We supply rehabilitation kits to a large medical equipment maker, which sells them under its own name and reopens our price every year. Its clinics want a powered wrist trainer that lifts a stiff hand again and again after injury or stroke, on the ward and at home.

1. Volume is 10,000 kits a year, at no more than USD 45 a kit ex works. We want bought-in items that we can source twice.
2. One kit serves either hand of any adult: a hand of up to 0.6 kg, with a forearm that rests on the trainer with 25 N.
3. It moves the strapped hand about the wrist from flat to 90 degrees; the usual stroke is 60. It gives 3 N m over the usual stroke and 6 N m near flat, at speeds up to 7.5 degrees a second.
4. The therapist sets the highest angle, from 30 to 90 degrees in steps of 15. That limit holds however the trainer is driven.
5. The push on the palm never passes 100 N. After stop, time-out or loss of power, the hand is back at rest within 10 seconds.
6. No electrical part sits on or under the arm.
7. The patient can also work it with the other hand, without any power.
8. It runs from our stock mains adapter (7.4 V, 3 A, plug 5.5 x 2.1 mm) and draws at most 9 W. It also gives one hour of sessions away from the mains.
9. The part under the arm stays within 420 x 230 mm of an overbed table in every position, leads aside. The whole kit weighs at most 1.5 kg.
10. The controls are wiped down after every patient.

---

**What the wrist asks for**

A 0.6 kg hand with its centre 93 mm from the hinge needs 0.6 × 9.81 × 0.093 = 0.55 N m. The rest of the 3 N m is for the stiff joint. The power is small: 3 N m at 7.5 degrees a second is 0.4 W. Force limits, hand operation and the ban on electrics at the arm decide the drive.

**Air instead of a geared motor**

A geared motor at the hinge is compact, but it puts wires at the arm. It also needs a slip clutch and an angle sensor, and a second mechanism for hand use. Air does all this with one bag: a pump or a hand bulb fills it through the same hose, and a relief valve caps the force. Whether it suits the price is not costed yet.

The bag lies between a base and a hinged hand board. A single flat pillow fails: at 60 degrees the plates stand about 110 mm apart at the bag's far edge, more than the bag's own 90 mm length. So the bag is a fan of five pouches, made of eight dished walls between a floor and a roof. Empty, its ten layers are 3.4 mm thick in a 9 mm gap.

The fan is about 82 mm wide on average and 90 mm long, at a mean lever of 65 mm. At 20 kPa that gives about 0.02 × 82 × 90 × 65 = 9,600 N mm. Rounded corners and pouches take some of it. I estimate 7.9 N m flat, 3.8 at 60 degrees and 2.5 at 90, to be tested. The relief valve is welded into the bag itself, because one in the controller would not limit the bulb.

**A hinge below the wrist, and a forearm that slides**

A hinge on the wrist's own axis needs side arms about 30 mm high that clear the widest wrist, and it still misses the joint of a smaller hand. I put the hinge in the neck, level with the board's top, 28 mm below and 8 mm behind the largest wrist. That wrist then moves back 28 mm at 60 degrees and 36 mm at 90.

The forearm plate therefore slides 38 mm on two 5 mm hardened rods. Two springs follow the arm with 4.1 N at the front and 10.6 N at the rear (0.086 N/mm each). Plain bores could jam under the tilting load, so the plate has four linear ball bushings, 76.5 mm apart. With 85 N at the palm, 112.5 mm ahead of the front pair, each front bushing bears (85 × 112.5 / 76.5 + 85) / 2 = 105 N, against a static rating of 206 N.

The hinge is a 4 mm stainless pin in a 54 mm barrel and two board knuckles, held by E-clips. The barrel's foot also clamps the bag's tail.

**A limit that the bulb cannot pass**

An electronic limit does nothing when the patient squeezes the bulb. A folding strut would have to lie in the 9 mm gap. Two webbing tethers do, each 96 mm long when taut. The upper eye is sewn round a bar under the board, and the lower eye round a steel toggle. The toggle goes end first through one of five slots in the base, marked with one to five ticks for 30, 45, 60, 75 and 90 degrees.

At 60 degrees a tether's line passes 42 mm from the hinge, so each carries 3.8 / 0.042 / 2 = 45 N. At 30 degrees the lever is 27 mm and I estimate 105 N.

**Getting the palm's force back to the forearm**

The push on the palm returns through the base's narrow neck. At the front slide block the moment is 85 N × 101 mm = 8.6 N m. Even a solid 6 mm ABS neck, 64 mm wide, has only a seventh of the stiffness of a 40 × 3 mm steel strip. A whole base of 3 mm steel would weigh about 0.8 kg.

So a tapered S355 strip of 0.16 kg lies under a ribbed ABS base. Less its two countersunk holes it has 47 mm³ at the front block: 183 MPa against a yield of 355. At the narrower middle block I estimate 220 MPa at most. Fatigue at the holes is still to be worked out; if it governs, the strip must be wider there.

**Pieces that suit 10,000 a year**

Base, board, forearm plate and shells are moulded in ABS, with drafted walls and ribs. Milling or printing these plates would cost too much per piece. Slide blocks, buckle and hose plug are acetal. The bag is TPU-coated nylon, so it welds without glue: floor and roof are cut on steel-rule dies, and the walls are formed warm. Pad and straps are cut from sheet and tape. The board is symmetric, so one mould serves both hands.

**The controller and its air**

A 370-size diaphragm pump gives 3 L/min free and about 2.1 L/min against the bag. A normally open valve vents the bag whenever it loses power. Both sit in cradles under one moulded clamp. A manifold joins them to the pressure sensor and the outlet. A 5 × 3 mm hose runs from the bag to a plug sealed by an O-ring; the bulb takes the same plug.

The circuit board hangs under the top. Springs carry five touch fields to the keys, so the keys have no gaps, and one smoked film covers the display.

The adapter's 7.4 V cannot charge a two-cell pack to 8.4 V, so a step-up feeds the charger. I hold the charge current to 0.27 A. To stay within 9 W, the charger must also pause while the pump runs and the pump start softly; neither is in the model yet. The leads have keyed plugs and enough slack to lift the top.

**Assembly and service**

The bag is welded and leak-tested on the bench, then screwed to the board by two ears under foam plugs. Clamp and pin join the board to the base. Plate, bushings, springs, rods and blocks form a second bench unit, screwed on through the steel strip. Apart from the power jack, which goes in from the side, the controller fills from above. It closes with four screws. A leaking bag can be changed: peel out the two foam plugs, undo the ear screws and the clamp, and pull the hose off.

**Check against the brief**

- Price: not costed. Air drive, ABS mouldings, die-cut cloth and the blood-pressure bulb serve it.
- Double sourcing: met for bulb, bushings, screws and seals; missed for the pressure sensor and the circuit board's plugs, which are single makers' types. The circuit board must take a second make of each. A second source for pump, vent valve, battery pack, relief valve and spout is to be confirmed.
- Either hand: met by symmetry; the fit of the sewn loops on the smallest and largest hands is to be tested. Forearm load: met; the arm's 25 N press down where the palm's push lifts the plate's front, so they relieve the front bushings. Wholly on the rear pair they make (85 × 112.5 / 76.5 + 25) / 2 = 75 N a bushing, against 206.
- Range: the board reaches 90 degrees. Missed for a fully strapped hand: the wrist sinks 7 mm at 60 degrees, which the cushion gives, but 13 at 75 and 20 at 90. Those two settings need the wrist strap open and the forearm strap slack. The forearm's support must sink 20 mm at the front, so that both straps stay closed; the 20 mm cushion cannot give all of that, so the room has to be worked out.
- Torque: 3.8 N m at 60 degrees and 7.9 flat, estimated; to be tested. At 90 it falls to 2.5. The lower relief pressure below leaves 3.0, 6.2 and 2.0, with no margin at 60 degrees and hardly any near flat, so the valve can be set only once the bag's torque is measured.
- Speed: 0.29 L at 2.1 L/min takes 8.3 s, a mean of 7.2 degrees a second. Near flat it is about 5, a shortfall; late in the stroke it passes 7.5. To be tested. It needs a pump for 2.1 × 7.5 / 5 = 3.2 L/min against the bag, slowed late in the stroke. Nothing senses the angle, so the controller must go by the pump's running time from an empty bag; this has to be tried on stiff and limp wrists.
- Angle limit: five settings, for pump and bulb alike. The sewn eyes bear about 300 N against 105, but stretch is not allowed for: at 30 degrees each millimetre lets the board 1 / 27 rad, or 2 degrees, higher. It must be measured and the slots moved forward to suit.
- Palm force: 7.9 N m / 0.093 m = 85 N at the middle of the hand, to be tested with the valve's tolerance. Missed for a small hand that bears less than 79 mm from the hinge: near flat it can see more than 100 N. The relief valve must open lower, but even at the bottom of its tolerance not below 20 × 3 / 3.8 = 15.8 kPa, which still gives 3 N m at 60 degrees and 6.2 flat. Even the smallest hand must then bear at least 62 mm from the hinge, and 6 mm more for each tenth that the valve may open higher; to be tested.
- Return to rest: about 7 s from 60 degrees, estimated, and longer from 90. The bag only lifts, so a limp wrist may return more slowly; to be tested. Missed for a limp wrist at 90, where the hand's weight stands over the hinge and cannot bring it down. Elastic tapes must start the board back from above 60 degrees, and the whole air path from spout to vent be wide enough for a limp wrist.
- No electrics at the arm: met, only the air hose reaches it. Use without power: met by the bulb.
- Power: pump 4 W, valve 1.5 and electronics 0.5 make 6 W before conversion losses; to be tested. The charger's 2.5 W would make it 8.5, so the charger must pause while the pump runs. Switched on at once, the pump alone would take 1.4 A, or 10 W, for a moment, so the controller must start it softly within 9 − 1.5 − 0.5 = 7 W, less the conversion losses. The larger pump that the speed needs runs at about 4 × 3.2 / 2.1 = 6.1 W. That makes 8.1 W before losses, to be measured with the wider vent. If losses take more than the 0.9 W left, the valve must be held closed on less current.
- Battery: 5.2 Wh at a mean of 3.5 W gives 1.5 h; to be tested. With the larger pump at full power for 8 s of lift, then 7 s of return, the mean is (8.1 × 8 + 0.5 × 7) / 15 = 4.6 W. That leaves 1.1 h before losses, so a larger pack has to be worked out.
- Size: met, 375 × 200 mm with the support fully back.
- Mass: 1.0 to 1.15 kg, estimated; to be weighed.
- Wiping: the keys have no gaps, but the PC face and ABS shells must be tested with the clinics' disinfectants, and coated if these craze them. Loops, palm strap and cushion stay on the trainer, so they are harder to clean; the buyer must say whether they have to come off for washing.

None of the changes that have still to be worked out is in the model below yet. Next:

1. Before release: size and test relief valve, tapes, air path and vent, forearm support, steel strip, tether slots, battery pack, pump with its timing and soft start, and charger with its pause, and lay out the circuit board for the second makes.
2. Before release: cost the kit.
3. Later: approve the second makes.

design.py (build123d, millimetres) builds the pieces and their assembly, and ends with product, the parts list, where each made piece names the folder of its shop programs. Its other words: bodies: what moves as one, the first standing still; joins: how the copies of a body hold; joints: a tree, each at 0 in the pose drawn; after: joints that move first; holds_by: the pair that keeps a setting, or hand, or load; stops: copies that meet at the end of a range; springs: their two ends; cables: drawn only; order: each copy with the way it comes from, and how far; show: about six seconds of the product at work; comes_out: pulls right out; beside: lies by the product; flexes: a piece that bends as the hinge; slings: cloth or cord fast to two bodies; bends: pressed aside as the other moves; carries: the load of its use; yearly: how many are made in a year; spec: the ratings, loads, sizes and flows of such a product; drives: what moves each axis; tools: tool points with their payload. Part 1 of 3:

FILE: design.py
"""Pneumatic wrist trainer: wrist unit, controller, hand bulb and mains adapter."""
import math

from build123d import *


# ---------------------------------------------------------------- common sizes
DRAFT = 1
RIB = 1.6
SCREW_D, SCREW_L, SCREW_HEAD_D, SCREW_HEAD_H = 2.9, 9.5, 5.5, 2.4  # pan-head screw for plastics
SUNK_SCREW_L, SUNK_SCREW_PITCH = 13, 1.1  # ISO 7050 countersunk tapping screw of the same size
PILOT_D, CLEAR_D, BOSS_D = 2.3, 3.3, 6.2
PEG_D, PEG_HOLE_D, LEAD_IN = 3, 3.2, 0.4  # pegs that locate what is screwed on the base
STANDING = (Align.CENTER, Align.CENTER, Align.MIN)
SIDES = (1, -1)

# ---------------------------------------------------------------- wrist hinge
LIFT, WORKING_LIFT, FULL_LIFT = 42, 60, 90
HINGE_X, HINGE_Z = -8, 20  # in the neck and level with the board's top, as near to the wrist as it can lie
PIN_D, PIN_L = 4, 68
KNUCKLE_R, KNUCKLE_W, KNUCKLE_PLAY = 4, 4, 0.3
BARREL_L = 54
BARREL_WALL, BARREL_END, BARREL_BORE_D, BOARD_BORE_D = 1.7, 7, 4.2, 4.3
CLIP_D, CLIP_T, GROOVE_D, GROOVE_W, CLIP_PLAY = 7, 0.6, 3.2, 0.65, 0.25  # DIN 6799 3.2
KNUCKLE_Y = (BARREL_L + KNUCKLE_W) / 2 + KNUCKLE_PLAY
CLIP_Y = KNUCKLE_Y + KNUCKLE_W / 2 + CLIP_PLAY

# ---------------------------------------------------------------- hand board (x as it lies flat, z above BOARD_Z)
SKIN, BOARD_SKIN, RIM, PLATE_RIB, EDGE_R = 3, 3.5, 3, 2, 2
BOARD_Z = 13
AXIS_Z = HINGE_Z - BOARD_Z
BOARD_REAR, NECK_Y = HINGE_X + KNUCKLE_R + 0.5, 34
HAND_CORNERS = [(98, 120, 23), (111, 55, 19), (160, 54, 20), (182, 0, 100)]  # x, y, radius: thumb lobe, notch, finger lobe, tip
BOARD_CORNERS = [(BOARD_REAR, NECK_Y, 7), *HAND_CORNERS]
BOARD_LOW, BOARD_TOP = 2.5, 7.5
BOARD_UNDER = BOARD_TOP - BOARD_SKIN
BOARD_EDGE_R = 1
PAD_T, PAD_INSET = 2, 0.6
PAD_TOP = BOARD_TOP + PAD_T
PAD_PLUG_D, PAD_PLUG_AT = 9, (57, 49.5)
TAPE_W, TAPE_T = 25, 1  # elastic and loop tape
SLOT_L, SLOT_W = TAPE_W + 3, 3
FINGER_AT, FINGER_SPAN, FINGER_R, FINGER_TOP = [(119, 40), (122, 13.5)], 18.5, 10, 29
THUMB_AT, THUMB_ANGLE, THUMB_SPAN, THUMB_R, THUMB_TOP = (68.5, 71.5), 35, 24, 9, 22
PALM_X, PALM_SPAN = 69, 80
WRIST_X, WRIST_SPAN = 24, 74
HAND_X = 85  # the middle of the hand
WRIST_JOINT = (0, 35)  # of the largest hand; a smaller one has it further forward, under the wrist strap
BOARD_RIBS_Y, BOARD_RIBS_X = (0, 26.75), (108, 146)
STIRRUP_AT, STIRRUP_W, STIRRUP_T, STIRRUP_LEG, STIRRUP_GAP = (34, 52), 6, 2.5, 2.5, 1.5  # a bar under the board for each tether
STIRRUP_Z = BOARD_UNDER - STIRRUP_GAP - STIRRUP_T / 2

# ---------------------------------------------------------------- base
BASE_LOW, BASE_TOP, TAIL_X, TAIL_Y, TAIL_R, NECK_X, NECK_R = 2, 8, -170, 32, 5, -6, 6
BASE_UNDER = BASE_TOP - SKIN
SPINE_CORNERS = [(-159, 11, 3), (-92, 17, 50), (-16, 20, 50), (60, 11, 3)]  # widest where the moment is greatest
SPINE_T, SPINE_PLAY, SPINE_SCREW_Y = 3, 0.5, 6
BASE_RIBS_X = (-130, -95, -60, 20, 111, 145)
BASE_RIBS_Y = [(12.5, 180), (33, 180), (42, BASE_RIBS_X[4])]  # y, and the x at which each ends
BASE_FEET, BASE_FOOT_D = [(-158, 22), (10, 28), (88, 80)], 12
POST_AT, POST_D, POST_WALL = (139, BOARD_RIBS_Y[1]), 8, 2
LABEL_AT, LABEL_SIZE, LABEL_DEPTH = (156, -19), (18, 24), 0.3
GUIDE_L, GUIDE_T, GUIDE_PINCH = 10, 2.5, 0.3  # two fins grip the hose and carry the board's finger lobe
GUIDE_X, GUIDE_H = BOARD_RIBS_X[1], BOARD_Z + BOARD_LOW - BASE_TOP

# ---------------------------------------------------------------- upper stop: two tethers, each with a toggle that goes through one of five slots in the base
STOP_Y = {30: 44, 45: 46, **dict.fromkeys((WORKING_LIFT, 75, FULL_LIFT), STIRRUP_AT[1])}  # the y of each angle's slot; they are marked with one to five ticks
TETHER_W, TETHER_L, TETHER_LAP = 6, 96, 12  # its length is the taut one, from the stirrup's middle to the mouth of the slot
TETHER_ARCH_Z, TETHER_ARCH_R, TETHER_EYE_R = 22.5, 6, 4  # where the slack tether bends over
TOGGLE_D, TOGGLE_L, TOGGLE_WAIST_D, TOGGLE_WAIST_L = 3.5, 14, 2.5, TETHER_W + 0.5
TOGGLE_Z = BASE_UNDER - TOGGLE_D / 2
STOP_SLOT_W, STOP_SLOT_L = 5, TETHER_W + 2
TICK_SIZE, TICK_PITCH, TICK_AHEAD = (2, 0.8), 1.8, 4.4

# ---------------------------------------------------------------- air bag
BAG_WALLS, BAG_WALL, BAG_WELD, TAB_T = 8, 0.3, 4, 0.5  # the walls between tab and roof, their cloth, the width of each weld, the cloth of tab and roof
BAG_STEP = LIFT / BAG_WALLS
BAG_WAIST = (33, 90, 25, 28, 12, 16)  # from and to along the fan, half widths and corner radii at these ends
BAG_CREST = (28, 118, 32, 50, 15, 32)
AIR_HOLE_X, AIR_HOLE_D = 80, 12  # the holes lie over the spout, so that no empty wall shuts it
BAG_APEX_X = HINGE_X - (BOARD_UNDER - TAB_T - AXIS_Z + (HINGE_Z - BASE_TOP) * math.cos(math.radians(LIFT))) / math.sin(math.radians(LIFT))
TAB_Z, TAB_REAR = BASE_TOP - TAB_T, HINGE_X - KNUCKLE_R
STRIP_W, STRIP_T, STRIP_PEG_AT, STRIP_SCREW_Y, STRIP_PILOT_H = 12, 2.5, (0, 20), 23, 8  # the clamp's foot reaches so far ahead of the hinge
TAB_CORNERS = [(TAB_REAR, BARREL_L / 2, 1), (7, BARREL_L / 2, 1), (7, 36.5, 8), (106.5, 55, 36)]
ROOF_CORNERS = [(1, 36.5, 18), (47, 45, 2), (51, 56, 5), (76, 56, 20), (101.5, 36, 20)]
EAR_SCREW_D, EAR_SCREW_L, EAR_SINK_D, EAR_HOLE_D = 3, 5, 6.72, 4.2  # ISO 10642 M3, under each plug of the pad
SLEEVE_NUT_D, SLEEVE_NUT_L, SLEEVE_NUT_HEAD_D, SLEEVE_NUT_HEAD_H = 4, 1.8, 8, 1.2
HOSE_D, HOSE_BORE, HOSE_Z, HOSE_SLOT_W, HOSE_SLOT_TO = 5, 3, 12, 8, 136
SPOUT_X, SPOUT_Z, SPOUT_D, SPOUT_L, SPOUT_GRIP, SPOUT_BORE = 68, 4, 6, 14, 8, 2.2
RELIEF_AT, RELIEF_D, RELIEF_H = (72, 25), 10, 5.5
WELD_FLANGE_D, WELD_FLANGE_T, TAB_PORT_D = 18, 0.8, 6  # of spout and relief valve, and their holes in the tab

# ---------------------------------------------------------------- forearm support
PLATE_X, PLATE_L, PLATE_W, PLATE_R, PLATE_LOW, PLATE_TOP = -88, 150, 100, 10, 19, 24
PLATE_UNDER = PLATE_TOP - SKIN
ARM_STRAP_X, ARM_STRAP_W, ARM_STRAP_T = -84, 75, 1.5
ARM_SLOT_Y, ARM_SLOT_W = 39.5, 5
CUSHION_X, CUSHION_L, CUSHION_W, CUSHION_H, CUSHION_R, CUSHION_EDGE_R, PLUSH_T = -79, 124, 68, 20, 10, 8, 1
CUSHION_SEAM_X = CUSHION_L / 2 - 5
TRAVEL = 38  # the wrist moves back 36 at full lift
ROD_Y, ROD_Z, ROD_D, ROD_L = 20, 15, 5, 144
ROD_FRONT = HINGE_X - KNUCKLE_R - 0.5
ROD_REAR = ROD_FRONT - ROD_L
ROD_STOP_W, ROD_STOP_T, ROD_PLAY = 6, 2, 0.3
BUSH_D, BUSH_L, BUSH_SEAT_D = 10, 15, 9.92  # linear ball bushing LM5UU
LUG_R, LUG_SHOULDER, LUG_HOLE_D, LUG_WAY_D, LUG_GAP = 6.5, 1.5, 5.6, 10.4, 0.5
LUG_L = BUSH_L + LUG_SHOULDER
BEAMS_Y, BEAM_X, BEAM_L, BEAM_LOW = (27, CUSHION_W / 2), -80, 124, 10  # deep ribs that keep the bushings in line
BLOCK_T, BLOCK_H, BLOCK_WALL, BLOCK_EYE_R, BLOCK_BORE, BLOCK_PEG_Y, BLOCK_PEG_H = 7, 9.5, 2, 4.5, 5.1, 12, 4
LUG_X = [ROD_FRONT - BLOCK_T - LUG_GAP - LUG_L / 2, ROD_REAR + BLOCK_T + TRAVEL + LUG_L / 2]
BLOCKS_X = [ROD_FRONT - BLOCK_T / 2, LUG_X[1] + (LUG_L + BLOCK_T) / 2, ROD_REAR + BLOCK_T / 2]
SPRING_D, SPRING_WIRE, SPRING_COILS, SPRING_FREE = 8, 0.5, 15, 75
SPRING_X = BLOCKS_X[1] + BLOCK_T / 2
SPRING_L = LUG_X[0] - LUG_L / 2 - SPRING_X

# ---------------------------------------------------------------- straps: each runs round circles (y, z, radius), to the left if the radius is positive
HOOK_T, THREAD_T, STITCH_L = 0.5, 0.5, 7
LOOP_LAP, BUCKLE_LAP, LAP_STEP = 12, 15, TAPE_T + 0.1  # lengths of the sewn laps, and the step from one layer to the next
BUCKLE_AT, BUCKLE_ANGLE, BUCKLE_PITCH, BUCKLE_BAR_D, BUCKLE_W = (-30, 37), 42, 11, 3.5, 30
PALM_PAD_W, PALM_PAD_T, PALM_PAD_R, BINDING_W, BINDING_T = 36, 3, 11, 3.5, 0.4
KNUCKLES_NEAR, KNUCKLES_FAR, KNUCKLES_R = (-8, 24), (22, 24), 19  # the back of the hand
WRIST_NEAR, WRIST_FAR, WRIST_R, WRIST_SIDE = (-1, 27), (13, 27), 24, (-21, 24, 16)
ARM_NEAR, ARM_CROWN, ARM_FAR, ARM_R = (-6, 57), (5, 62), (14, 58), 22
LAYER_GAP = 0.2

# ---------------------------------------------------------------- controller (z from the underside of its shell)
BOX_AT = (-55, -228, 2)
BOX_W, BOX_D, BOX_H, BOX_R, BOX_WALL, SEAM_Z = 125, 114, 63, 20, 2.5, 43
BOX_TAPER, BOX_FOOT_R, BOX_TOP_R = 1.5, 4, 1.2
LIP_T, LIP_H, PLAY = 1, 2, 0.2  # PLAY: a side, between two mouldings
FACE_RIM, FACE_T, DECK_Z = 3, 1.4, 60
FACE_Z = BOX_H - FACE_T
GLOSS_LINE, GLOSS_DEPTH, LENS_GAP = [(-62, 0.5), (12, 0.5), (35, 16.5), (62, 16.5)], 0.4, 1
FACE_X, FACE_Y, FACE_R = BOX_W / 2 - FACE_RIM, BOX_D / 2 - FACE_RIM, BOX_R - FACE_RIM
LENS_CORNERS = [*[(max(-FACE_X, min(x, FACE_X)), y + LENS_GAP, 0.5) for x, y in GLOSS_LINE], (FACE_X, FACE_Y, FACE_R), (-FACE_X, FACE_Y, FACE_R)]
KEY_D, KEY_H, KEYS = 12, 0.7, [(-35, -19), (-17, -19), (-44, -36), (-26, -36), (-8, -36)]  # speed, force, on/off, start/stop, time
DIGITS_X, DISPLAY_Y, DIGIT_W, DIGIT_H, SEGMENT_W = (-46.5, -28), 30, 10.4, 18.8, 2.2
BARS_X, BAR_PITCH, BAR_SIZE, BAR_TIP = 33.5, 5.6, (3.8, 9), (2, 3)
TIMER_X, TIMER_PITCH, TIMER_SIZE = 19, 9, (9, 2)
MASK_X, MASK_L, MASK_W, MASK_T, GUIDE_PLATE_T = 0, 110, 24, 1.2, 1.2
SHELL_SCREW_AT, WELL_TOP, WELL_D, WELL_BORE, WELL_FLOOR = (38, 47), 48, 9.2, 6.2, 2.5
BOX_FEET_AT, BOX_FOOT_D, BOX_FOOT_H = (47, 32), 10, 3
PORT_W, PORT_H, PORT_NOSE, PORT_BEVEL, PORT_WALL, PORT_DEPTH, PORT_FLANGE = 46, 17, 6, 1.5, 1.6, 6, 4
PORT_RIM_H, PORT_RIM_DRAFT = 1.2, 20  # the rim rises from the bevel to the face of the shells
PORT_RIB_X, PORT_RIB_L, PORT_RIB_Z = 13, 6, PORT_H / 2 + 0.3  # two ribs in each shell back the port panel's flange; their ends, from the seam
PORT_FLANGE_Y = -BOX_D / 2 + BOX_WALL + 0.1
PORT_FRONT_Y, PORT_FLOOR_Y = -BOX_D / 2 + PORT_BEVEL - 0.3, -BOX_D / 2 + PORT_DEPTH
GLAND_D, GLAND_BORE, GLAND_L, GLAND_DRAFT, GLAND_BOND, RING_D, RING_CORD, RING_ROOM = 10, 6.6, 7, 0.7, 0.1, 4, 1.5, 2
JACK_Y, JACK_Z, JACK_THREAD, JACK_HOLE = 8, 28, 8, 8.3
VENTS, VENT_SIZE = [(x, 30) for x in range(12, 40, 4)], (2.2, 18)  # air for the pump and a way out for the buzzer
PCB_W, PCB_D, PCB_T, PCB_R, PCB_TOP = 114, 86, 1.6, 4, 51.5
PCB_Z = PCB_TOP - PCB_T
PCB_SCREWS = [(s * 52, y) for s in SIDES for y in (11, -22)]
TOUCH_D, TOUCH_WIRE, TOUCH_COILS, TOUCH_FREE = 9, 0.4, 3, 12
HEADERS, PACK_HEADER_AT = {"supply": (36, 6), "pump": (-44, 3), "valve": (-44, -8)}, (50.5, -4)
HEADER_SIZE, HEADER_WALL, HEADER_PITCH, PLUG_GRIP = (7.4, 5.8, 7), 0.8, 2.5, 0.06  # JST XH, two poles; each further pole adds a pitch
PACK_AT, PACK_SIZE, PACK_R, PACK_PLAY = (42.5, 0), (30, 42, 13), 2, 0.5  # two 603040 cells and their protection board in a sleeve
PACK_RIB_L, PACK_RIB_H, PACK_RIB_X = 12, 7, 47

# ---------------------------------------------------------------- pneumatics in the controller
AIR_Z, CLAMP_X, CLAMP_W, CLAMP_T, CRADLE_STEP = 20, -11, 12, 2.4, 6
PUMP_Y, PUMP_D, PUMP_L, MOTOR_D, MOTOR_L, PUMP_PORT_Y, PUMP_PORT_L = 22, 27, 29, 24.4, 31, 5, 8
SLEEVE_T, SLEEVE_L, SLEEVE_SQUEEZE = 2, 18, 0.5
PUMP_X = CLAMP_X - SLEEVE_L / 2 - 1
VALVE_Y, VALVE_SIZE, NOZZLE_L = -12, (20, 15, 13), 7
CLAMP_SCREWS_Y = (44, 1.2, -26)
MANIFOLD_X, MANIFOLD_ARM, HUB_D = 24, 12, 6
BARB_D, BARB_BORE, BARB_RIDGE, BARB_L = 3.3, 1.8, 3.8, 6
TUBE_D, TUBE_BORE, TUBE_BEND = 5, 3, 8
SOCKET_Y, SOCKET_DROP, SOCKET_BARB_MORE, SOCKET_BARB_BORE = -39, 12, 0.3, 1.6
SENSOR_W, SENSOR_T, SENSOR_PORT_L, SENSOR_AT = 7, 3.5, 6, (46, -37)
SENSOR_LOOP_AT, SENSOR_LOOP_Z = (33, -26), (42, 7)

# ---------------------------------------------------------------- hose plug, bulb and adapter
PLUG_NOSE_D, PLUG_NOSE_L, PLUG_COLLAR_D, PLUG_COLLAR_L, PLUG_BORE, PLUG_BARB_D, PLUG_BARB_L = 4, 9, 8.5, 8, 1.8, 3.3, 8
PLUG_FLUTES, PLUG_FLUTE_D, PLUG_FLUTE_DEPTH, PLUG_FLUTE_L = 18, 0.9, 0.3, 6
BULB_AT, BULB_ROLL = (62, -138), 35
BULB_D, BULB_L, BULB_NECK_D = 42, 86, 12
BULB_WALL = 2.3
BULB_CURVE = [(10, 6), (16, 10), (25, 15.5), (45, 21), (59, 18.5), (70, 12.5), (77, 6)]  # along, radius
BULB_INWARD = [(0.3, 1), (0.55, 0.85), (0.45, 0.9), (0, 1), (-0.35, 0.95), (-0.6, 0.8), (-0.45, 1)]  # the way into the wall at each point
BODY_D, BODY_L = 9.5, 14
BODY_BORE, SPIGOT_D, SPIGOT_BORE, SPIGOT_L, NIPPLE_D, NIPPLE_L, BRASS_BARB = 2.5, 8.2, 5, 8, 4.8, 10, 0.25
STEM_THREAD, STEM_PITCH = 5, 0.5
STEM_NOSE_D, STEM_BORE, STEM_THREAD_TO, STEM_TO = 3.6, 1.5, 11.5, 14
KNOB_D, KNOB_H, KNOB_CONE, KNOB_CHAMFER, KNURLS, KNURL_DEPTH = 12, 10, 2, 0.8, 24, 0.4
KNOB_DEPTH, KNOB_TAPPED, KNOB_VENT_D, KNOB_VENT_Z = 8.5, 5.9, 1, 6.8
KNOB_Z = STEM_TO - KNOB_DEPTH
BULB_TUBE_D, BULB_TUBE_BORE, BULB_TUBE_L = 7.5, 3.5, 52
ADAPTER_AT, ADAPTER_SIZE, ADAPTER_R = (92, -232), (48, 80, 30), 5
BLADE_SIZE, BLADE_TIP, BLADE_PITCH, BLADE_Y, BLADE_BLOCK = (1.5, 6.3, 16), 1.5, 12.7, 22, (28, 20, 6)  # NEMA 1-15
ADAPTER_LABEL_Y, ADAPTER_LABEL_SIZE = -20, (34, 28)
LEAD_D, RELIEF_BOOT_L = 3.5, 14
FERRITE_AT, FERRITE_D, FERRITE_L = (142, -246), 11, 24


# ================================================================ sketches that several pieces share
def rounded(corners):
    """An outline from its corners (x, y, radius)."""
    with BuildSketch() as sketch:
        Polygon(*[corner[:2] for corner in corners], align=None)
        for x, y, r in corners:
            if r:
                fillet(sketch.vertices().sort_by_distance((x, y, 0))[0], r)
    return sketch.sketch


def whole(half):
    """All corners of an outline that is symmetric about x, from those on the +y side."""
    return [(x, -y, r) for x, y, r in half if y] + half[::-1]


def outline(half):
    return rounded(whole(half))


def inset(sketch, by):
    with BuildSketch() as smaller:
        add(sketch)
        offset(amount=-by)
    return smaller.sketch


def at_z(z, sketch):
    return Pos(0, 0, z) * sketch


def both(x, y):
    return [(x, s * y) for s in SIDES]


def four(x, y):
    return [(a * x, b * y) for a in SIDES for b in SIDES]


def lean(height, angle=DRAFT):
    return height * math.tan(math.radians(angle))


def board_outline():
    return outline(BOARD_CORNERS)


def base_outline():
    return outline([(TAIL_X, TAIL_Y, TAIL_R), (NECK_X, TAIL_Y, NECK_R), *HAND_CORNERS])


def on_board(x, z, angle):
    """Where a point of the hand board lies (x, z) with the board at that angle."""
    c, s = math.cos(math.radians(angle)), math.sin(math.radians(angle))
    return HINGE_X + (x - HINGE_X) * c - (z - AXIS_Z) * s, HINGE_Z + (x - HINGE_X) * s + (z - AXIS_Z) * c


def stop_slot_x(angle):
    """The middle of the slot from whose rear edge a tether is taut at that angle."""
    x, z = on_board(STIRRUP_AT[0], STIRRUP_Z, angle)
    return round(x + math.sqrt(TETHER_L ** 2 - (z - BASE_TOP) ** 2 - (STOP_Y[angle] - STIRRUP_AT[1]) ** 2) + STOP_SLOT_W / 2, 1)


FINGER_PLACES = [Pos(x, s * y) for x, y in FINGER_AT for s in SIDES]
THUMB_PLACES = [Pos(THUMB_AT[0], s * THUMB_AT[1]) * Rot(0, 0, s * THUMB_ANGLE) for s in SIDES]
SLOT_PAIRS = [*[(p, FINGER_SPAN) for p in FINGER_PLACES], *[(p, THUMB_SPAN) for p in THUMB_PLACES], (Pos(PALM_X, 0), PALM_SPAN), (Pos(WRIST_X, 0), WRIST_SPAN)]
SLOT_PLACES = [place * Pos(0, s * span / 2) for place, span in SLOT_PAIRS for s in SIDES]


def board_slots():
    with BuildSketch() as slots:
        with Locations(*SLOT_PLACES):
            SlotOverall(SLOT_L, SLOT_W)
    return slots.sketch


def arm_slots():
    with BuildPart() as slots:
        with BuildSketch(Plane.XY.offset(PLATE_LOW)):
            with Locations(*both(ARM_STRAP_X, ARM_SLOT_Y)):
                SlotOverall(ARM_STRAP_W + ARM_SLOT_W + 1, ARM_SLOT_W)
        extrude(amount=PLATE_TOP - PLATE_LOW, taper=DRAFT)
    return slots.part


def tether_slots():
    with BuildSketch() as slots:
        with Locations(*[at for angle, y in STOP_Y.items() for at in both(stop_slot_x(angle), y)]):
            RectangleRounded(STOP_SLOT_W, STOP_SLOT_L, 0.8)
    return slots.sketch


def post(d, height, draft=0.5):
    """A drafted round post or core pin that stands on its wide end; a negative height hangs."""
    with BuildPart() as pin:
        with BuildSketch():
            Circle(d / 2)
        extrude(amount=height, taper=draft)
    return pin.part


def block(length, width, height, draft=DRAFT):
    """A drafted rib or block that stands on its wide end; a negative height hangs."""
    with BuildPart() as rib:
        with BuildSketch():
            Rectangle(length, width)
        extrude(amount=height, taper=draft)
    return rib.part


def lug(radius, root, thickness):
    """A round-ended lug about the y axis, with its root at the height given; it is drafted all round."""
    way, flare = math.copysign(1, root), radius + lean(abs(root))
    with BuildPart() as eye:
        with BuildSketch(Plane.XZ):
            with BuildLine():
                Polyline((-radius, 0), (-flare, root), (flare, root), (radius, 0))
                ThreePointArc((radius, 0), (0, -way * radius), (-radius, 0))
            make_face()
        extrude(amount=thickness, both=True)
        with Locations((0, 0, root)):
            add(block(4 * radius, thickness, -way * (abs(root) + radius + 1), 0.5), mode=Mode.INTERSECT)
    return eye.part


def turned(profile):
    """A solid of revolution about z from its profile (radius, z)."""
    with BuildPart() as round_piece:
        with BuildSketch(Plane.XZ):
            Polygon(*profile, align=None)
        revolve(axis=Axis.Z)
    return round_piece.part


def peg(height):
    return turned([(0, 0), (PEG_D / 2, 0), (PEG_D / 2 - lean(height), height - LEAD_IN), (PEG_D / 2 - LEAD_IN, height), (0, height)])


def grooved_rod(d, length, clip_at):
    """A rod along z with a groove for an E-clip near each end."""
    with BuildPart() as rod:
        Cylinder(d / 2, length)
        chamfer(rod.edges().filter_by(GeomType.CIRCLE), LEAD_IN)
        with Locations(*[(0, 0, s * (clip_at + GROOVE_W / 2)) for s in SIDES]):
            Cylinder(d, GROOVE_W, mode=Mode.SUBTRACT)
            Cylinder(GROOVE_D / 2, GROOVE_W)
    return rod.part


# ================================================================ wrist unit
BASE_SCREWS, HINGE_SCREWS = [at for x in BLOCKS_X for at in both(x, SPINE_SCREW_Y)], both(HINGE_X, STRIP_SCREW_Y)


def fitting_holes():
    """The openings in the base in which spout, hose and relief valve hang."""
    start = SPOUT_X - HOSE_SLOT_W / 2
    with BuildPart() as holes:
        with BuildSketch(Plane.XY.offset(BASE_LOW)):
            with Locations(((start + HOSE_SLOT_TO) / 2, 0)):
                SlotOverall(HOSE_SLOT_TO - start, HOSE_SLOT_W)
            with Locations(RELIEF_AT):
                Circle(RELIEF_D / 2 + 0.5)
        extrude(amount=BASE_TOP - BASE_LOW, taper=DRAFT)
    return holes.part


def bag_recess():
    """The bag's tab lies flush in it, with the flanges of its fittings sunk."""
    with BuildPart() as recess:
        extrude(at_z(BASE_TOP, inset(outline(TAB_CORNERS), -0.3)), -TAB_T)
        with Locations((SPOUT_X, 0, TAB_Z - WELD_FLANGE_T), (*RELIEF_AT, TAB_Z - WELD_FLANGE_T)):
            Cylinder(WELD_FLANGE_D / 2 + 0.5, WELD_FLANGE_T, align=STANDING)
    return recess.part


def make_base():
    with BuildPart() as base:
        extrude(at_z(BASE_LOW, base_outline()), BASE_TOP - BASE_LOW, taper=DRAFT)
        fillet(base.faces().sort_by(Axis.Z)[-1].edges(), EDGE_R)
        with BuildSketch(Plane.XY.offset(BASE_LOW)):  # ribbed underside, with seats for the spine, the feet and two screws
            add(inset(base_outline(), RIM))
            for y, end in BASE_RIBS_Y:
                with Locations(*both(0, y)):
                    Rectangle(end, PLATE_RIB, align=(Align.MIN, Align.CENTER), mode=Mode.SUBTRACT)
            with Locations(*[(x, 0) for x in BASE_RIBS_X]):
                Rectangle(PLATE_RIB, 400, mode=Mode.SUBTRACT)
            add(inset(outline(SPINE_CORNERS), -SPINE_PLAY - PLATE_RIB), mode=Mode.SUBTRACT)
            add(inset(outline(SPINE_CORNERS), -SPINE_PLAY))
            with Locations(*[at for pair in BASE_FEET for at in both(*pair)]):
                Circle(BASE_FOOT_D / 2 + 0.3)
            with Locations(*HINGE_SCREWS):
                Circle(SCREW_HEAD_D / 2 + 1.5)
        extrude(amount=BASE_UNDER - BASE_LOW, mode=Mode.SUBTRACT)
        add([bag_recess(), fitting_holes()], mode=Mode.SUBTRACT)
        with BuildSketch(Plane.XY.offset(BASE_TOP)):  # field for the rating label
            with Locations(LABEL_AT):
                RectangleRounded(*LABEL_SIZE, 2)
            for count, (angle, y) in enumerate(STOP_Y.items(), 1):  # ticks ahead of each slot of the stop
                with Locations(*both(stop_slot_x(angle) + TICK_AHEAD, y)):
                    with GridLocations(0, TICK_PITCH, 1, count):
                        Rectangle(*TICK_SIZE)
        extrude(amount=-LABEL_DEPTH, mode=Mode.SUBTRACT)
        # hollow posts on which the board rests
        post_top = BOARD_Z + BOARD_LOW
        with Locations(*[(x, y, BASE_TOP) for x, y in both(*POST_AT)]):
            add(post(POST_D, post_top - BASE_TOP, DRAFT))
        with Locations(*[(x, y, BASE_UNDER) for x, y in both(*POST_AT)]):
            add(post(POST_D - 2 * POST_WALL, post_top - POST_WALL - BASE_UNDER, DRAFT), mode=Mode.SUBTRACT)
        with Locations(*[(x, y, BASE_TOP) for x, y in both(GUIDE_X, (HOSE_D + GUIDE_T) / 2 - GUIDE_PINCH)]):
            add(block(GUIDE_L, GUIDE_T, GUIDE_H, 0.5))
        # pegs for the bag clamp and the slide blocks, and fins that shut the rods in against the clamp
        with Locations(*[(x, y, TAB_Z) for x, y in both(*STRIP_PEG_AT)]):
            add(peg(TAB_T + STRIP_T))
        with Locations(*[(x, s * BLOCK_PEG_Y, BASE_TOP) for x in BLOCKS_X for s in SIDES]):
            add(peg(BLOCK_PEG_H))
        with Locations(*[(x, y, BASE_TOP) for x, y in both(ROD_REAR - ROD_PLAY - ROD_STOP_T / 2, ROD_Y)]):
            add(block(ROD_STOP_T, ROD_STOP_W, ROD_Z - BASE_TOP, 0.5))
        with BuildSketch(Plane.XY.offset(BASE_UNDER)):
            with Locations(*BASE_SCREWS, *HINGE_SCREWS):
                Circle(CLEAR_D / 2)
            add(tether_slots())
        extrude(amount=SKIN, mode=Mode.SUBTRACT)
    return base.part


def make_spine():
    """A steel strip under the base: it carries the wrist's torque from the bag, through the neck, to the slide blocks."""
    with BuildPart() as spine:
        extrude(outline(SPINE_CORNERS), SPINE_T)
        with Locations(*[Pos(x, y) * Rot(180, 0, 0) for x, y in BASE_SCREWS]):
            CounterSinkHole(CLEAR_D / 2, SCREW_HEAD_D / 2, counter_sink_angle=90)
    return spine.part


def stirrup_windows():
    """Through these the mould forms the top of each stirrup."""
    with BuildPart() as openings:
        with Locations(*[(x, y, BOARD_TOP) for x, y in both(*STIRRUP_AT)]):
            add(block(STIRRUP_W + 3, TETHER_W + 2, STIRRUP_Z - BOARD_TOP))
    return openings.part


def ear_holes():
    with BuildPart() as holes:
        with Locations(*[(x, y, BOARD_UNDER) for x, y in both(*PAD_PLUG_AT)]):
            add(turned([(0, 0), (EAR_HOLE_D / 2, 0), (EAR_HOLE_D / 2, BOARD_SKIN - (EAR_SINK_D - EAR_HOLE_D) / 2), (EAR_SINK_D / 2, BOARD_SKIN), (0, BOARD_SKIN)]))
    return holes.part


def make_hand_board():
    with BuildPart() as board:
        extrude(at_z(BOARD_LOW, board_outline()), BOARD_TOP - BOARD_LOW, taper=0.5)
        fillet(board.faces().sort_by(Axis.Z)[-1].edges(), 0.5)
        fillet(board.faces().sort_by(Axis.Z)[0].edges(), BOARD_EDGE_R)
        with BuildSketch(Plane.XY.offset(BOARD_LOW)):  # ribs under the fingers; the bag bears on the smooth field behind them
            add(inset(board_outline(), RIM))
            with Locations(*[(BOARD_RIBS_X[0], s * y) for y in BOARD_RIBS_Y for s in SIDES]):
                Rectangle(100, PLATE_RIB, align=(Align.MIN, Align.CENTER), mode=Mode.SUBTRACT)
            with Locations((BOARD_RIBS_X[1], 0)):
                Rectangle(PLATE_RIB, 200, mode=Mode.SUBTRACT)
        extrude(amount=BOARD_UNDER - BOARD_LOW, mode=Mode.SUBTRACT)
        with BuildSketch(Plane.XY.offset(BOARD_UNDER)):  # channels in which the straps lie flush
            for x, span in ((PALM_X, PALM_SPAN), (WRIST_X, WRIST_SPAN)):
                with Locations((x, 0)):
                    Rectangle(TAPE_W + 0.6, span)
        extrude(amount=TAPE_T, mode=Mode.SUBTRACT)
        extrude(at_z(BOARD_LOW, board_slots()), BOARD_TOP - BOARD_LOW, taper=DRAFT, mode=Mode.SUBTRACT)
        add(ear_holes(), mode=Mode.SUBTRACT)
        # a stirrup for the sewn eye of each tether
        stirrup_l = TETHER_W + 2 + 2 * STIRRUP_LEG
        with Locations(*[(x, y, STIRRUP_Z) for x, y in both(*STIRRUP_AT)]):
            Box(STIRRUP_W, stirrup_l, BOARD_UNDER - STIRRUP_Z, align=STANDING)
        add(stirrup_windows(), mode=Mode.SUBTRACT)
        with BuildSketch(*[Plane.XZ.offset(y) for _, y in both(*STIRRUP_AT)]):
            with Locations((STIRRUP_AT[0], STIRRUP_Z)):
                SlotOverall(STIRRUP_W, STIRRUP_T)
        extrude(amount=stirrup_l / 2, both=True)
        # two knuckles reach back to the ends of the clamp's barrel
        parting, knuckle_l = BOARD_LOW + BOARD_EDGE_R, BOARD_REAR + RIM - HINGE_X
        with Locations(*[(x, y, AXIS_Z) for x, y in both(HINGE_X, KNUCKLE_Y)]):
            add(lug(KNUCKLE_R, parting - AXIS_Z, KNUCKLE_W))
        with Locations(*[(x, y, parting) for x, y in both(HINGE_X + knuckle_l / 2, KNUCKLE_Y)]):
            add(block(knuckle_l, KNUCKLE_W, BOARD_TOP - parting, 0.5))
        with Locations(*[(x, y, parting) for x, y in both(HINGE_X + (knuckle_l - KNUCKLE_R) / 2, KNUCKLE_Y)]):
            add(block(knuckle_l + KNUCKLE_R, KNUCKLE_W, -BOARD_EDGE_R))
        with Locations((HINGE_X, 0, AXIS_Z)):
            Cylinder(BOARD_BORE_D / 2, PIN_L, rotation=(90, 0, 0), mode=Mode.SUBTRACT)
    return board.part


def pad_outline():
    return inset(board_outline(), PAD_INSET)


def make_hand_pad():
    with BuildPart() as pad:
        with BuildSketch():
            add(pad_outline())
            add(board_slots(), mode=Mode.SUBTRACT)
            with Locations(*both(*PAD_PLUG_AT)):
                Circle(PAD_PLUG_D / 2, mode=Mode.SUBTRACT)
        extrude(amount=PAD_T)
    return pad.part


def make_pad_plug():
    with BuildPart() as plug:
        Cylinder(PAD_PLUG_D / 2, PAD_T, align=STANDING)
    return plug.part


def make_hinge_pin():
    return grooved_rod(PIN_D, PIN_L, CLIP_Y)


def make_toggle():
    """It lies in the tether's lower eye, goes through a slot end first and then bears across it."""
    with BuildPart() as toggle:
        Cylinder(TOGGLE_D / 2, TOGGLE_L)
        chamfer(toggle.edges().filter_by(GeomType.CIRCLE), LEAD_IN)
        Cylinder(TOGGLE_D, TOGGLE_WAIST_L, mode=Mode.SUBTRACT)
        Cylinder(TOGGLE_WAIST_D / 2, TOGGLE_WAIST_L)
    return toggle.part


def make_e_clip():
    with BuildPart() as clip:
        with BuildSketch():
            Circle(CLIP_D / 2)
            Circle(GROOVE_D / 2, mode=Mode.SUBTRACT)
            Rectangle(CLIP_D, 0.85 * GROOVE_D, align=(Align.MIN, Align.CENTER), mode=Mode.SUBTRACT)
        extrude(amount=CLIP_T)
    return clip.part


# The bag is a fan of five pouches: tab, eight like walls and roof, all of nylon cloth with TPU on both faces. The walls are welded in pairs round their flat
# waists, and the pairs to each other, to the tab and to the roof round their rims; each weld is a flat lap 4 wide. The waists reach close to the hinge edge and tie the fan together there.
def bag_corners(shape, more=0):
    start, end, narrow, wide, small, large = shape
    return [(start - more, narrow + more, small + more), (end + more, wide + more, large + more)]


WAIST_PLANE = Plane(Rot(0, -BAG_STEP, 0))


def bag_dish(less):
    """A wall's bulge from its rim to its waist, lowered by less; x runs along the fan from its apex."""
    with BuildPart() as dish:
        loft([at_z(BAG_WALL - less, outline(bag_corners(BAG_CREST))), WAIST_PLANE.offset(-less) * outline(bag_corners(BAG_WAIST))], ruled=True)
    return dish.part


def make_air_bag_wall():
    """A shallow dish that stretches the cloth by 6 %; the bag's empty pleats lie flat."""
    with BuildPart() as wall:
        extrude(outline(bag_corners(BAG_CREST, BAG_WELD)), BAG_WALL)
        add(bag_dish(0))
        add(bag_dish(BAG_WALL), mode=Mode.SUBTRACT)
        with Locations(WAIST_PLANE * Pos(AIR_HOLE_X, 0)):
            Cylinder(AIR_HOLE_D / 2, 2, mode=Mode.SUBTRACT)
    return wall.part


TAB_HOLES = [(PEG_HOLE_D, [*HINGE_SCREWS, *both(*STRIP_PEG_AT)]), (TAB_PORT_D, [(SPOUT_X, 0), RELIEF_AT])]


def make_bag_tab():
    """The bag's floor, with the tail that the clamp holds."""
    with BuildPart() as tab:
        with BuildSketch():
            add(outline(TAB_CORNERS))
            for d, places in TAB_HOLES:
                with Locations(*places):
                    Circle(d / 2, mode=Mode.SUBTRACT)
        extrude(amount=TAB_T)
    return tab.part


def make_bag_roof():
    """The bag's top, whose two ears are screwed to the hand board."""
    with BuildPart() as roof:
        with BuildSketch():
            add(outline(ROOF_CORNERS))
            with Locations(*both(*PAD_PLUG_AT)):
                Circle(EAR_HOLE_D / 2, mode=Mode.SUBTRACT)
        extrude(amount=TAB_T)
    return roof.part


def make_bag_spout():
    """An elbow that hangs on its welding flange; its barb points along x."""
    drop = TAB_Z - SPOUT_Z
    with BuildPart() as spout:
        add(turned([(0, 0), (WELD_FLANGE_D / 2, 0), (WELD_FLANGE_D / 2, -WELD_FLANGE_T), (SPOUT_D / 2, -WELD_FLANGE_T), (SPOUT_D / 2, -drop - 2.2), (0, -drop - 2.2)]))
        with Locations(Pos(0, 0, -drop) * Rot(0, 90, 0)):
            add(barb(SPOUT_L))
            Cylinder(SPOUT_BORE / 2, SPOUT_L, align=STANDING, mode=Mode.SUBTRACT)
        with Locations((0, 0, -drop - 1.3)):
            Cylinder(SPOUT_D / 2 - 1.2, drop + 1.3, align=STANDING, mode=Mode.SUBTRACT)
    return spout.part


def make_relief_valve():
    r = RELIEF_D / 2
    return turned([(0, -1), (2, -1), (2, 0), (WELD_FLANGE_D / 2, 0), (WELD_FLANGE_D / 2, -WELD_FLANGE_T), (r, -WELD_FLANGE_T), (r, 0.6 - RELIEF_H), (r - 0.6, -RELIEF_H), (0, -RELIEF_H)])


def make_ear_screw():
    r = EAR_SCREW_D / 2
    with BuildPart() as screw:
        add(turned([(0, -EAR_SCREW_L), (r, -EAR_SCREW_L), (r, r - EAR_SINK_D / 2), (EAR_SINK_D / 2, 0), (0, 0)]))
        with BuildSketch():
            RegularPolygon(1, 6, major_radius=False)
        extrude(amount=-1.1, mode=Mode.SUBTRACT)
    return screw.part


def make_sleeve_nut():
    with BuildPart() as nut:
        with BuildSketch():
            RegularPolygon(SLEEVE_NUT_HEAD_D / 2, 6)
        extrude(amount=-SLEEVE_NUT_HEAD_H)
        Cylinder(SLEEVE_NUT_D / 2, SLEEVE_NUT_L, align=STANDING)
        Cylinder(EAR_SCREW_D / 2, 2 * SLEEVE_NUT_L, mode=Mode.SUBTRACT)
    return nut.part


def clamp_holes():
    with BuildPart() as holes:
        with Locations(*both(STRIP_PEG_AT[0] - HINGE_X, STRIP_PEG_AT[1])):
            Cylinder(PEG_HOLE_D / 2, STRIP_T, align=STANDING)
    return holes.part

def make_bag_clamp():
    """Its foot holds the bag's tail, and its hollow barrel carries the hinge pin, right over the two screws."""
    axis = HINGE_Z - BASE_TOP
    with BuildPart() as clamp:
        with BuildSketch():
            Rectangle(STRIP_W, BARREL_L, align=(Align.MIN, Align.CENTER))
        extrude(amount=STRIP_T, taper=0.5)
        with Locations((0, 0, axis)):
            add(lug(KNUCKLE_R, -axis, BARREL_L))
            add(lug(KNUCKLE_R - BARREL_WALL, -axis, BARREL_L - 2 * BARREL_END), mode=Mode.SUBTRACT)
            Cylinder(BARREL_BORE_D / 2, PIN_L, rotation=(90, 0, 0), mode=Mode.SUBTRACT)
        with Locations(*both(0, STRIP_SCREW_Y)):
            add(post(PILOT_D + 0.1, STRIP_PILOT_H, 0.7), mode=Mode.SUBTRACT)
        add(clamp_holes(), mode=Mode.SUBTRACT)
    return clamp.part


def plate_outline():
    with BuildSketch() as sketch:
        with Locations((PLATE_X, 0)):
            RectangleRounded(PLATE_L, PLATE_W, PLATE_R)
    return sketch.sketch


def bush_seats(side, way=PLATE_L / 2):
    """The seats of the two front (1) or rear (-1) bushings, each with its shoulder, its lead-in and its way in under the rim."""
    seat, mouth, hole = BUSH_SEAT_D / 2, LUG_WAY_D / 2, LUG_HOLE_D / 2
    pin = turned([(0, -way), (mouth, -way), (mouth, 0.2), (seat, 0.2 + LEAD_IN), (seat, BUSH_L), (hole, BUSH_L), (hole, LUG_L + 1), (0, LUG_L + 1)])
    return [Pos(x, y, ROD_Z) * Rot(0, -90 * side, 0) * pin for x, y in both(LUG_X[side < 0] + side * LUG_L / 2, ROD_Y)]


def make_forearm_plate():
    with BuildPart() as plate:
        extrude(at_z(PLATE_LOW, plate_outline()), PLATE_TOP - PLATE_LOW, taper=DRAFT)
        fillet(plate.faces().sort_by(Axis.Z)[-1].edges(), EDGE_R)
        with BuildSketch(Plane.XY.offset(PLATE_LOW)):  # ribbed underside
            add(inset(plate_outline(), RIM))
            with Locations((PLATE_X, 0)):
                Rectangle(PLATE_L, PLATE_RIB, mode=Mode.SUBTRACT)
            with Locations(*both(PLATE_X, ARM_SLOT_Y + ARM_SLOT_W / 2 + RIM / 2 - 0.1)):  # they stiffen the bars on which the strap pulls
                Rectangle(PLATE_L, RIM, mode=Mode.SUBTRACT)
        extrude(amount=PLATE_UNDER - PLATE_LOW, mode=Mode.SUBTRACT)
        add(arm_slots(), mode=Mode.SUBTRACT)
        with Locations(*[(BEAM_X, s * y, PLATE_UNDER) for y in BEAMS_Y for s in SIDES]):
            add(block(BEAM_L, PLATE_RIB, BEAM_LOW - PLATE_UNDER, 0.5))
        with Locations(*[Pos(x, s * ROD_Y, ROD_Z) * Rot(0, 0, 90) for x in LUG_X for s in SIDES]):
            add(lug(LUG_R, PLATE_UNDER - ROD_Z, LUG_L))
        add([seat for s in SIDES for seat in bush_seats(s)], mode=Mode.SUBTRACT)
    return plate.part


def make_guide_rod():
    with BuildPart() as rod:
        Cylinder(ROD_D / 2, ROD_L)
        chamfer(rod.edges().filter_by(GeomType.CIRCLE), LEAD_IN)
    return rod.part


def make_ball_bushing():
    with BuildPart() as bushing:
        Cylinder(BUSH_D / 2, BUSH_L)
        chamfer(bushing.edges().filter_by(GeomType.CIRCLE), LEAD_IN)
        Cylinder(ROD_D / 2, BUSH_L, mode=Mode.SUBTRACT)
    return bushing.part


def coil(outer, wire, length):
    with BuildPart() as spring:
        Cylinder(outer / 2, length, align=STANDING)
        Cylinder(outer / 2 - wire, length, align=STANDING, mode=Mode.SUBTRACT)
    return spring.part


def make_support_spring():
    return coil(SPRING_D, SPRING_WIRE, SPRING_L)


def rod_bores(shank=0):
    """The two bores of a slide block, each with its lead-in at the rear; shank lengthens them outward."""
    bore, mouth = BLOCK_BORE / 2, BLOCK_BORE / 2 + LEAD_IN
    pin = turned([(0, -shank - 1), (mouth, -shank - 1), (mouth, 0.1), (bore, 0.1 + LEAD_IN), (bore, BLOCK_T + 1), (0, BLOCK_T + 1)])
    return [Pos(x, y, ROD_Z - BASE_TOP) * Rot(0, 90, 0) * pin for x, y in both(-BLOCK_T / 2, ROD_Y)]


def make_slide_block():
    """Three of them hold the rods on the spine; the middle one seats the springs, and the rear lugs of the plate stop on it and on the last."""
    roof, eye_z = BLOCK_H - BLOCK_WALL, ROD_Z - BASE_TOP
    with BuildPart() as slide:
        add(block(BLOCK_T, 2 * ROD_Y, BLOCK_H, 0.5))
        with Locations(*[Pos(x, y, eye_z) * Rot(0, 0, 90) for x, y in both(0, ROD_Y)]):
            add(lug(BLOCK_EYE_R, -eye_z, BLOCK_T))
        add(block(BLOCK_T - 2 * BLOCK_WALL, SPINE_SCREW_Y, roof), mode=Mode.SUBTRACT)
        with Locations(*both(0, ROD_Y - 1)):
            add(block(BLOCK_T - 2 * BLOCK_WALL, 2 * BLOCK_EYE_R - BLOCK_WALL, eye_z - BLOCK_EYE_R), mode=Mode.SUBTRACT)
        for y, hole in ((SPINE_SCREW_Y, PILOT_D + 0.1), (BLOCK_PEG_Y, PEG_HOLE_D + 0.1)):
            with Locations(*both(0, y)):
                add(post(hole, roof, 0.7), mode=Mode.SUBTRACT)
        add(rod_bores(), mode=Mode.SUBTRACT)
    return slide.part


def cushion_body(less):
    with BuildPart() as body:
        with BuildSketch(Plane.XY.offset(PLUSH_T)):
            RectangleRounded(CUSHION_L - 2 * less, CUSHION_W - 2 * less, CUSHION_R - less)
        extrude(amount=CUSHION_H - PLUSH_T - less, taper=3)
        fillet(body.faces().sort_by(Axis.Z)[-1].edges(), CUSHION_EDGE_R - less)
    return body.part


def make_cushion_core():
    return cushion_body(PLUSH_T)


def make_cushion_cover():
    with BuildPart() as cover:
        add(cushion_body(0))
        add(cushion_body(PLUSH_T), mode=Mode.SUBTRACT)
    return cover.part


def make_cushion_seam():
    """It runs over each end of the cover, from side to side."""
    with BuildPart() as seam:
        add(cushion_body(-THREAD_T / 2))
        add(cushion_body(0), mode=Mode.SUBTRACT)
        with Locations((CUSHION_SEAM_X, 0)):
            Box(2 * THREAD_T, 2 * CUSHION_W, 2 * CUSHION_H, align=STANDING, mode=Mode.INTERSECT)
    return seam.part


def cushion_outline():
    with BuildSketch() as sketch:
        RectangleRounded(CUSHION_L, CUSHION_W, CUSHION_R)
    return sketch.sketch


def make_cushion_bottom():
    with BuildPart() as bottom:
        extrude(cushion_outline(), PLUSH_T)
    return bottom.part


# ================================================================ loops and straps
def runs(course, trim=(0, 0)):
    """The straight runs (start, end, heading) of a tape from circle to circle; trim shortens its two ends."""
    found = []
    for (ay, az, ar), (by, bz, br) in zip(course, course[1:]):
        heading = math.atan2(bz - az, by - ay) - math.asin((br - ar) / math.hypot(by - ay, bz - az))
        left = Vector(-math.sin(heading), math.cos(heading))
        found.append([Vector(ay, az) - left * ar, Vector(by, bz) - left * br, heading])
    found[0][0] += Vector(math.cos(found[0][2]), math.sin(found[0][2])) * trim[0]
    found[-1][1] -= Vector(math.cos(found[-1][2]), math.sin(found[-1][2])) * trim[1]
    return found


def tape(course, width, thickness, trim=(0, 0), corner=0):
    """A tape that lies across x along its course; corner rounds its two ends."""
    straights, sides = runs(course, trim), []
    with BuildPart() as strap:
        with BuildSketch(Plane.YZ):
            with BuildLine():
                for side in SIDES:
                    lines = [(a + n, b + n, h) for a, b, h in straights for n in [Vector(-math.sin(h), math.cos(h)) * side * thickness / 2]]
                    for a, b, _ in lines:
                        Line(a, b)
                    for (_, b, h), (a, _, _) in zip(lines, lines[1:]):
                        TangentArc(b, a, tangent=(math.cos(h), math.sin(h)))
                    sides.append((lines[0][0], lines[-1][1]))
                for one, other in zip(*sides):
                    Line(one, other)
            make_face()
        extrude(amount=width / 2, both=True)
        if corner:
            fillet([edge for edge in strap.edges() if abs(edge.length - thickness) < 1e-4], corner)
    return strap.part


def leaving(circle, heading, length):
    """The end of a tape that leaves a circle at that heading."""
    y, z, r = circle
    c, s = math.cos(math.radians(heading)), math.sin(math.radians(heading))
    return y + r * s + length * c, z - r * c + length * s, 0


def slot_turns(span, under):
    """The two turns by which a tape passes below the board from slot to slot."""
    r = (SLOT_W + TAPE_T - 1) / 2
    return [(s * (span / 2 - r), under - TAPE_T / 2 + r, r) for s in (-1, 1)]


def beside(run, along, left, radius=0):
    """The circle that a tape meets so far along a straight run, and so far to its left."""
    start, _, heading = run
    c, s = math.cos(heading), math.sin(heading)
    return start.X + along * c - (left + radius) * s, start.Y + along * s + (left + radius) * c, radius


def loop_course(span, arch):
    """Its two ends lap under the board."""
    (y, z, r), far = slot_turns(span, BOARD_UNDER)
    return [(-LOOP_LAP / 2, z - r, 0), far, *arch, (y, z - LAP_STEP, r), (LOOP_LAP / 2, z - r - LAP_STEP, 0)]


def buckle_bar(way):
    """The centre of the buckle's upper (1) or lower (-1) bar."""
    half, angle = way * BUCKLE_PITCH / 2, math.radians(BUCKLE_ANGLE)
    return BUCKLE_AT[0] + half * math.cos(angle), BUCKLE_AT[1] + half * math.sin(angle)


BAR_WRAP = (BUCKLE_BAR_D + TAPE_T) / 2
ON_TAPE, ON_ARM_STRAP = (TAPE_T + HOOK_T) / 2, (ARM_STRAP_T + HOOK_T) / 2
PALM_OUTER, WRIST_OUTER, ARM_OUTER = KNUCKLES_R + TAPE_T + LAYER_GAP, WRIST_R + TAPE_T + LAYER_GAP, ARM_R + ARM_STRAP_T + LAYER_GAP
PALM_END = (10, KNUCKLES_FAR[1])
PALM_UNDER = KNUCKLES_R - (TAPE_T + PALM_PAD_T) / 2
EDGE_WRAP = 2.5
EDGE_Z = PLATE_LOW - ARM_STRAP_T / 2 + EDGE_WRAP
ARM_SLOT_TURN, ARM_EDGE_TURN = ARM_SLOT_Y + EDGE_WRAP, PLATE_W / 2
PALM_TURNS = slot_turns(PALM_SPAN, BOARD_UNDER + TAPE_T)
BUCKLE_LEG, EYE_L, EYE_R = runs([(*buckle_bar(-1), BAR_WRAP), PALM_TURNS[0]])[0], 7, 4  # the strap's fixed end is folded round the buckle and sewn on this run
WRIST_SLOPE, WRIST_LAP = runs([(*WRIST_NEAR, WRIST_R), WRIST_SIDE])[0], 10
TOGGLE_X = stop_slot_x(WORKING_LIFT)
FLARE_R, FLARE_DROP, FLARE_HEADING, FLARE_L = 8, 3, 190, 10
FLARE = (WRIST_SIDE[0] - WRIST_SIDE[2] - ON_TAPE - FLARE_R, WRIST_SIDE[1] - FLARE_DROP, -FLARE_R)


def tether_course():
    """From the lap of its lower eye round the toggle, up and over to the board's stirrup and round that to the other lap; the course's y is the product's x."""
    toggle, arch = (TOGGLE_X, TOGGLE_Z, -(TOGGLE_WAIST_D + TAPE_T) / 2), (TOGGLE_X - TETHER_ARCH_R - (TOGGLE_WAIST_D + TAPE_T) / 2, TETHER_ARCH_Z, TETHER_ARCH_R)
    stirrup = [(*on_board(STIRRUP_AT[0] + s * (STIRRUP_W - STIRRUP_T) / 2, STIRRUP_Z, LIFT), (STIRRUP_T + TAPE_T) / 2) for s in SIDES]
    rise, over = runs([toggle, arch, stirrup[0]])
    neck = (over[1] - over[0]).length - EYE_L
    return [beside(rise, EYE_L + TETHER_LAP, -LAP_STEP), (*beside(rise, EYE_L, -LAP_STEP, -TETHER_EYE_R)[:2], TETHER_EYE_R), toggle, arch, *stirrup,
            (*beside(over, neck, LAP_STEP, TETHER_EYE_R)[:2], -TETHER_EYE_R), beside(over, neck - TETHER_LAP, LAP_STEP)]


# course, width, thickness, trim
TAPES = {
    "Finger loop": (loop_course(FINGER_SPAN, [(0, FINGER_TOP - FINGER_R, FINGER_R)]), TAPE_W, TAPE_T, (0, 0)),
    "Thumb loop": (loop_course(THUMB_SPAN, [(s * (THUMB_SPAN / 2 - THUMB_R), THUMB_TOP - THUMB_R, THUMB_R) for s in SIDES]), TAPE_W, TAPE_T, (0, 0)),
    "Tether": (tether_course(), TETHER_W, TAPE_T, (0, 0)),
    "Palm strap": ([beside(BUCKLE_LEG, EYE_L + BUCKLE_LAP, LAP_STEP), (*beside(BUCKLE_LEG, EYE_L, LAP_STEP, EYE_R)[:2], -EYE_R), (*buckle_bar(-1), BAR_WRAP), *PALM_TURNS,
                    (*KNUCKLES_FAR, KNUCKLES_R), (*KNUCKLES_NEAR, KNUCKLES_R), (*buckle_bar(1), -BAR_WRAP), (*KNUCKLES_NEAR, -PALM_OUTER), (*PALM_END, -PALM_OUTER)], TAPE_W, TAPE_T, (0, 0)),
    "Palm tab": ([(*KNUCKLES_NEAR, -PALM_OUTER - ON_TAPE), (*PALM_END, -PALM_OUTER - ON_TAPE), (*KNUCKLES_FAR, -KNUCKLES_R - ON_TAPE),
                  leaving((*KNUCKLES_FAR, -KNUCKLES_R - ON_TAPE), -55, 3)], TAPE_W, HOOK_T, (8, 0)),
    "Palm pad": ([leaving((*KNUCKLES_FAR, PALM_UNDER), 88, -12), (*KNUCKLES_FAR, PALM_UNDER), (*KNUCKLES_NEAR, PALM_UNDER),
                  (*buckle_bar(1), -BAR_WRAP - KNUCKLES_R + PALM_UNDER)], PALM_PAD_W, PALM_PAD_T, (0, 0)),
    "Wrist strap": ([(*WRIST_FAR, WRIST_R), (*WRIST_NEAR, WRIST_R), WRIST_SIDE, *slot_turns(WRIST_SPAN, BOARD_UNDER + TAPE_T), (*WRIST_FAR, WRIST_OUTER), (*WRIST_NEAR, WRIST_OUTER),
                     beside(WRIST_SLOPE, WRIST_LAP, WRIST_R - WRIST_OUTER)], TAPE_W, TAPE_T, (0, 0)),
    "Wrist tab": ([(*WRIST_NEAR, WRIST_OUTER + ON_TAPE), beside(WRIST_SLOPE, WRIST_LAP, WRIST_R - WRIST_OUTER - ON_TAPE, WRIST_SIDE[2]), (*WRIST_SIDE[:2], WRIST_SIDE[2] + ON_TAPE), FLARE,
                   leaving(FLARE, FLARE_HEADING, FLARE_L)], TAPE_W, HOOK_T, (0, 0)),
    "Forearm strap": ([(*ARM_FAR, -ARM_R), (ARM_EDGE_TURN, EDGE_Z, -EDGE_WRAP), (ARM_SLOT_TURN, EDGE_Z, -EDGE_WRAP), (*ARM_FAR, ARM_R), (*ARM_CROWN, ARM_R), (*ARM_NEAR, ARM_R),
                       (-ARM_SLOT_TURN, EDGE_Z, -EDGE_WRAP), (-ARM_EDGE_TURN, EDGE_Z, -EDGE_WRAP), (*ARM_NEAR, -ARM_OUTER), (*ARM_CROWN, -ARM_OUTER)], ARM_STRAP_W, ARM_STRAP_T, (28, 0)),
    "Forearm top tab": ([(*ARM_NEAR, -ARM_OUTER - ON_ARM_STRAP), (*ARM_CROWN, -ARM_OUTER - ON_ARM_STRAP), (*ARM_FAR, -ARM_R - ON_ARM_STRAP),
                         leaving((*ARM_FAR, -ARM_R - ON_ARM_STRAP), -55, 2)], ARM_STRAP_W, HOOK_T, (0, 0)),
    "Forearm side tab": ([(ARM_EDGE_TURN, EDGE_Z, EDGE_WRAP + ON_ARM_STRAP), (*ARM_FAR, ARM_R + ON_ARM_STRAP)], ARM_STRAP_W, HOOK_T, (8, 3)),
}


def make_finger_loop():
    return tape(*TAPES["Finger loop"])


def make_thumb_loop():
    return tape(*TAPES["Thumb loop"])


def make_tether():
    return tape(*TAPES["Tether"])


def make_palm_strap():
    return tape(*TAPES["Palm strap"])


def make_palm_tab():
    return tape(*TAPES["Palm tab"])


def make_palm_pad():
    return tape(*TAPES["Palm pad"], PALM_PAD_R)


def make_pad_binding():
    """The tape that is folded round the palm pad's edge."""
    course = TAPES["Palm pad"][0]
    with BuildPart() as binding:
        add(tape(course, PALM_PAD_W + 2 * BINDING_T, PALM_PAD_T + 2 * BINDING_T, (-BINDING_T, -BINDING_T), PALM_PAD_R + BINDING_T))
        add(make_palm_pad(), mode=Mode.SUBTRACT)
        add(tape(course, PALM_PAD_W - 2 * BINDING_W, 2 * PALM_PAD_T, (BINDING_W, BINDING_W), PALM_PAD_R - BINDING_W), mode=Mode.SUBTRACT)
    return binding.part


def make_wrist_strap():
    return tape(*TAPES["Wrist strap"])


def make_wrist_tab():
    return tape(*TAPES["Wrist tab"])


def make_forearm_strap():
    return tape(*TAPES["Forearm strap"])


def make_forearm_top_tab():
    return tape(*TAPES["Forearm top tab"])


def make_forearm_side_tab():
    return tape(*TAPES["Forearm side tab"])
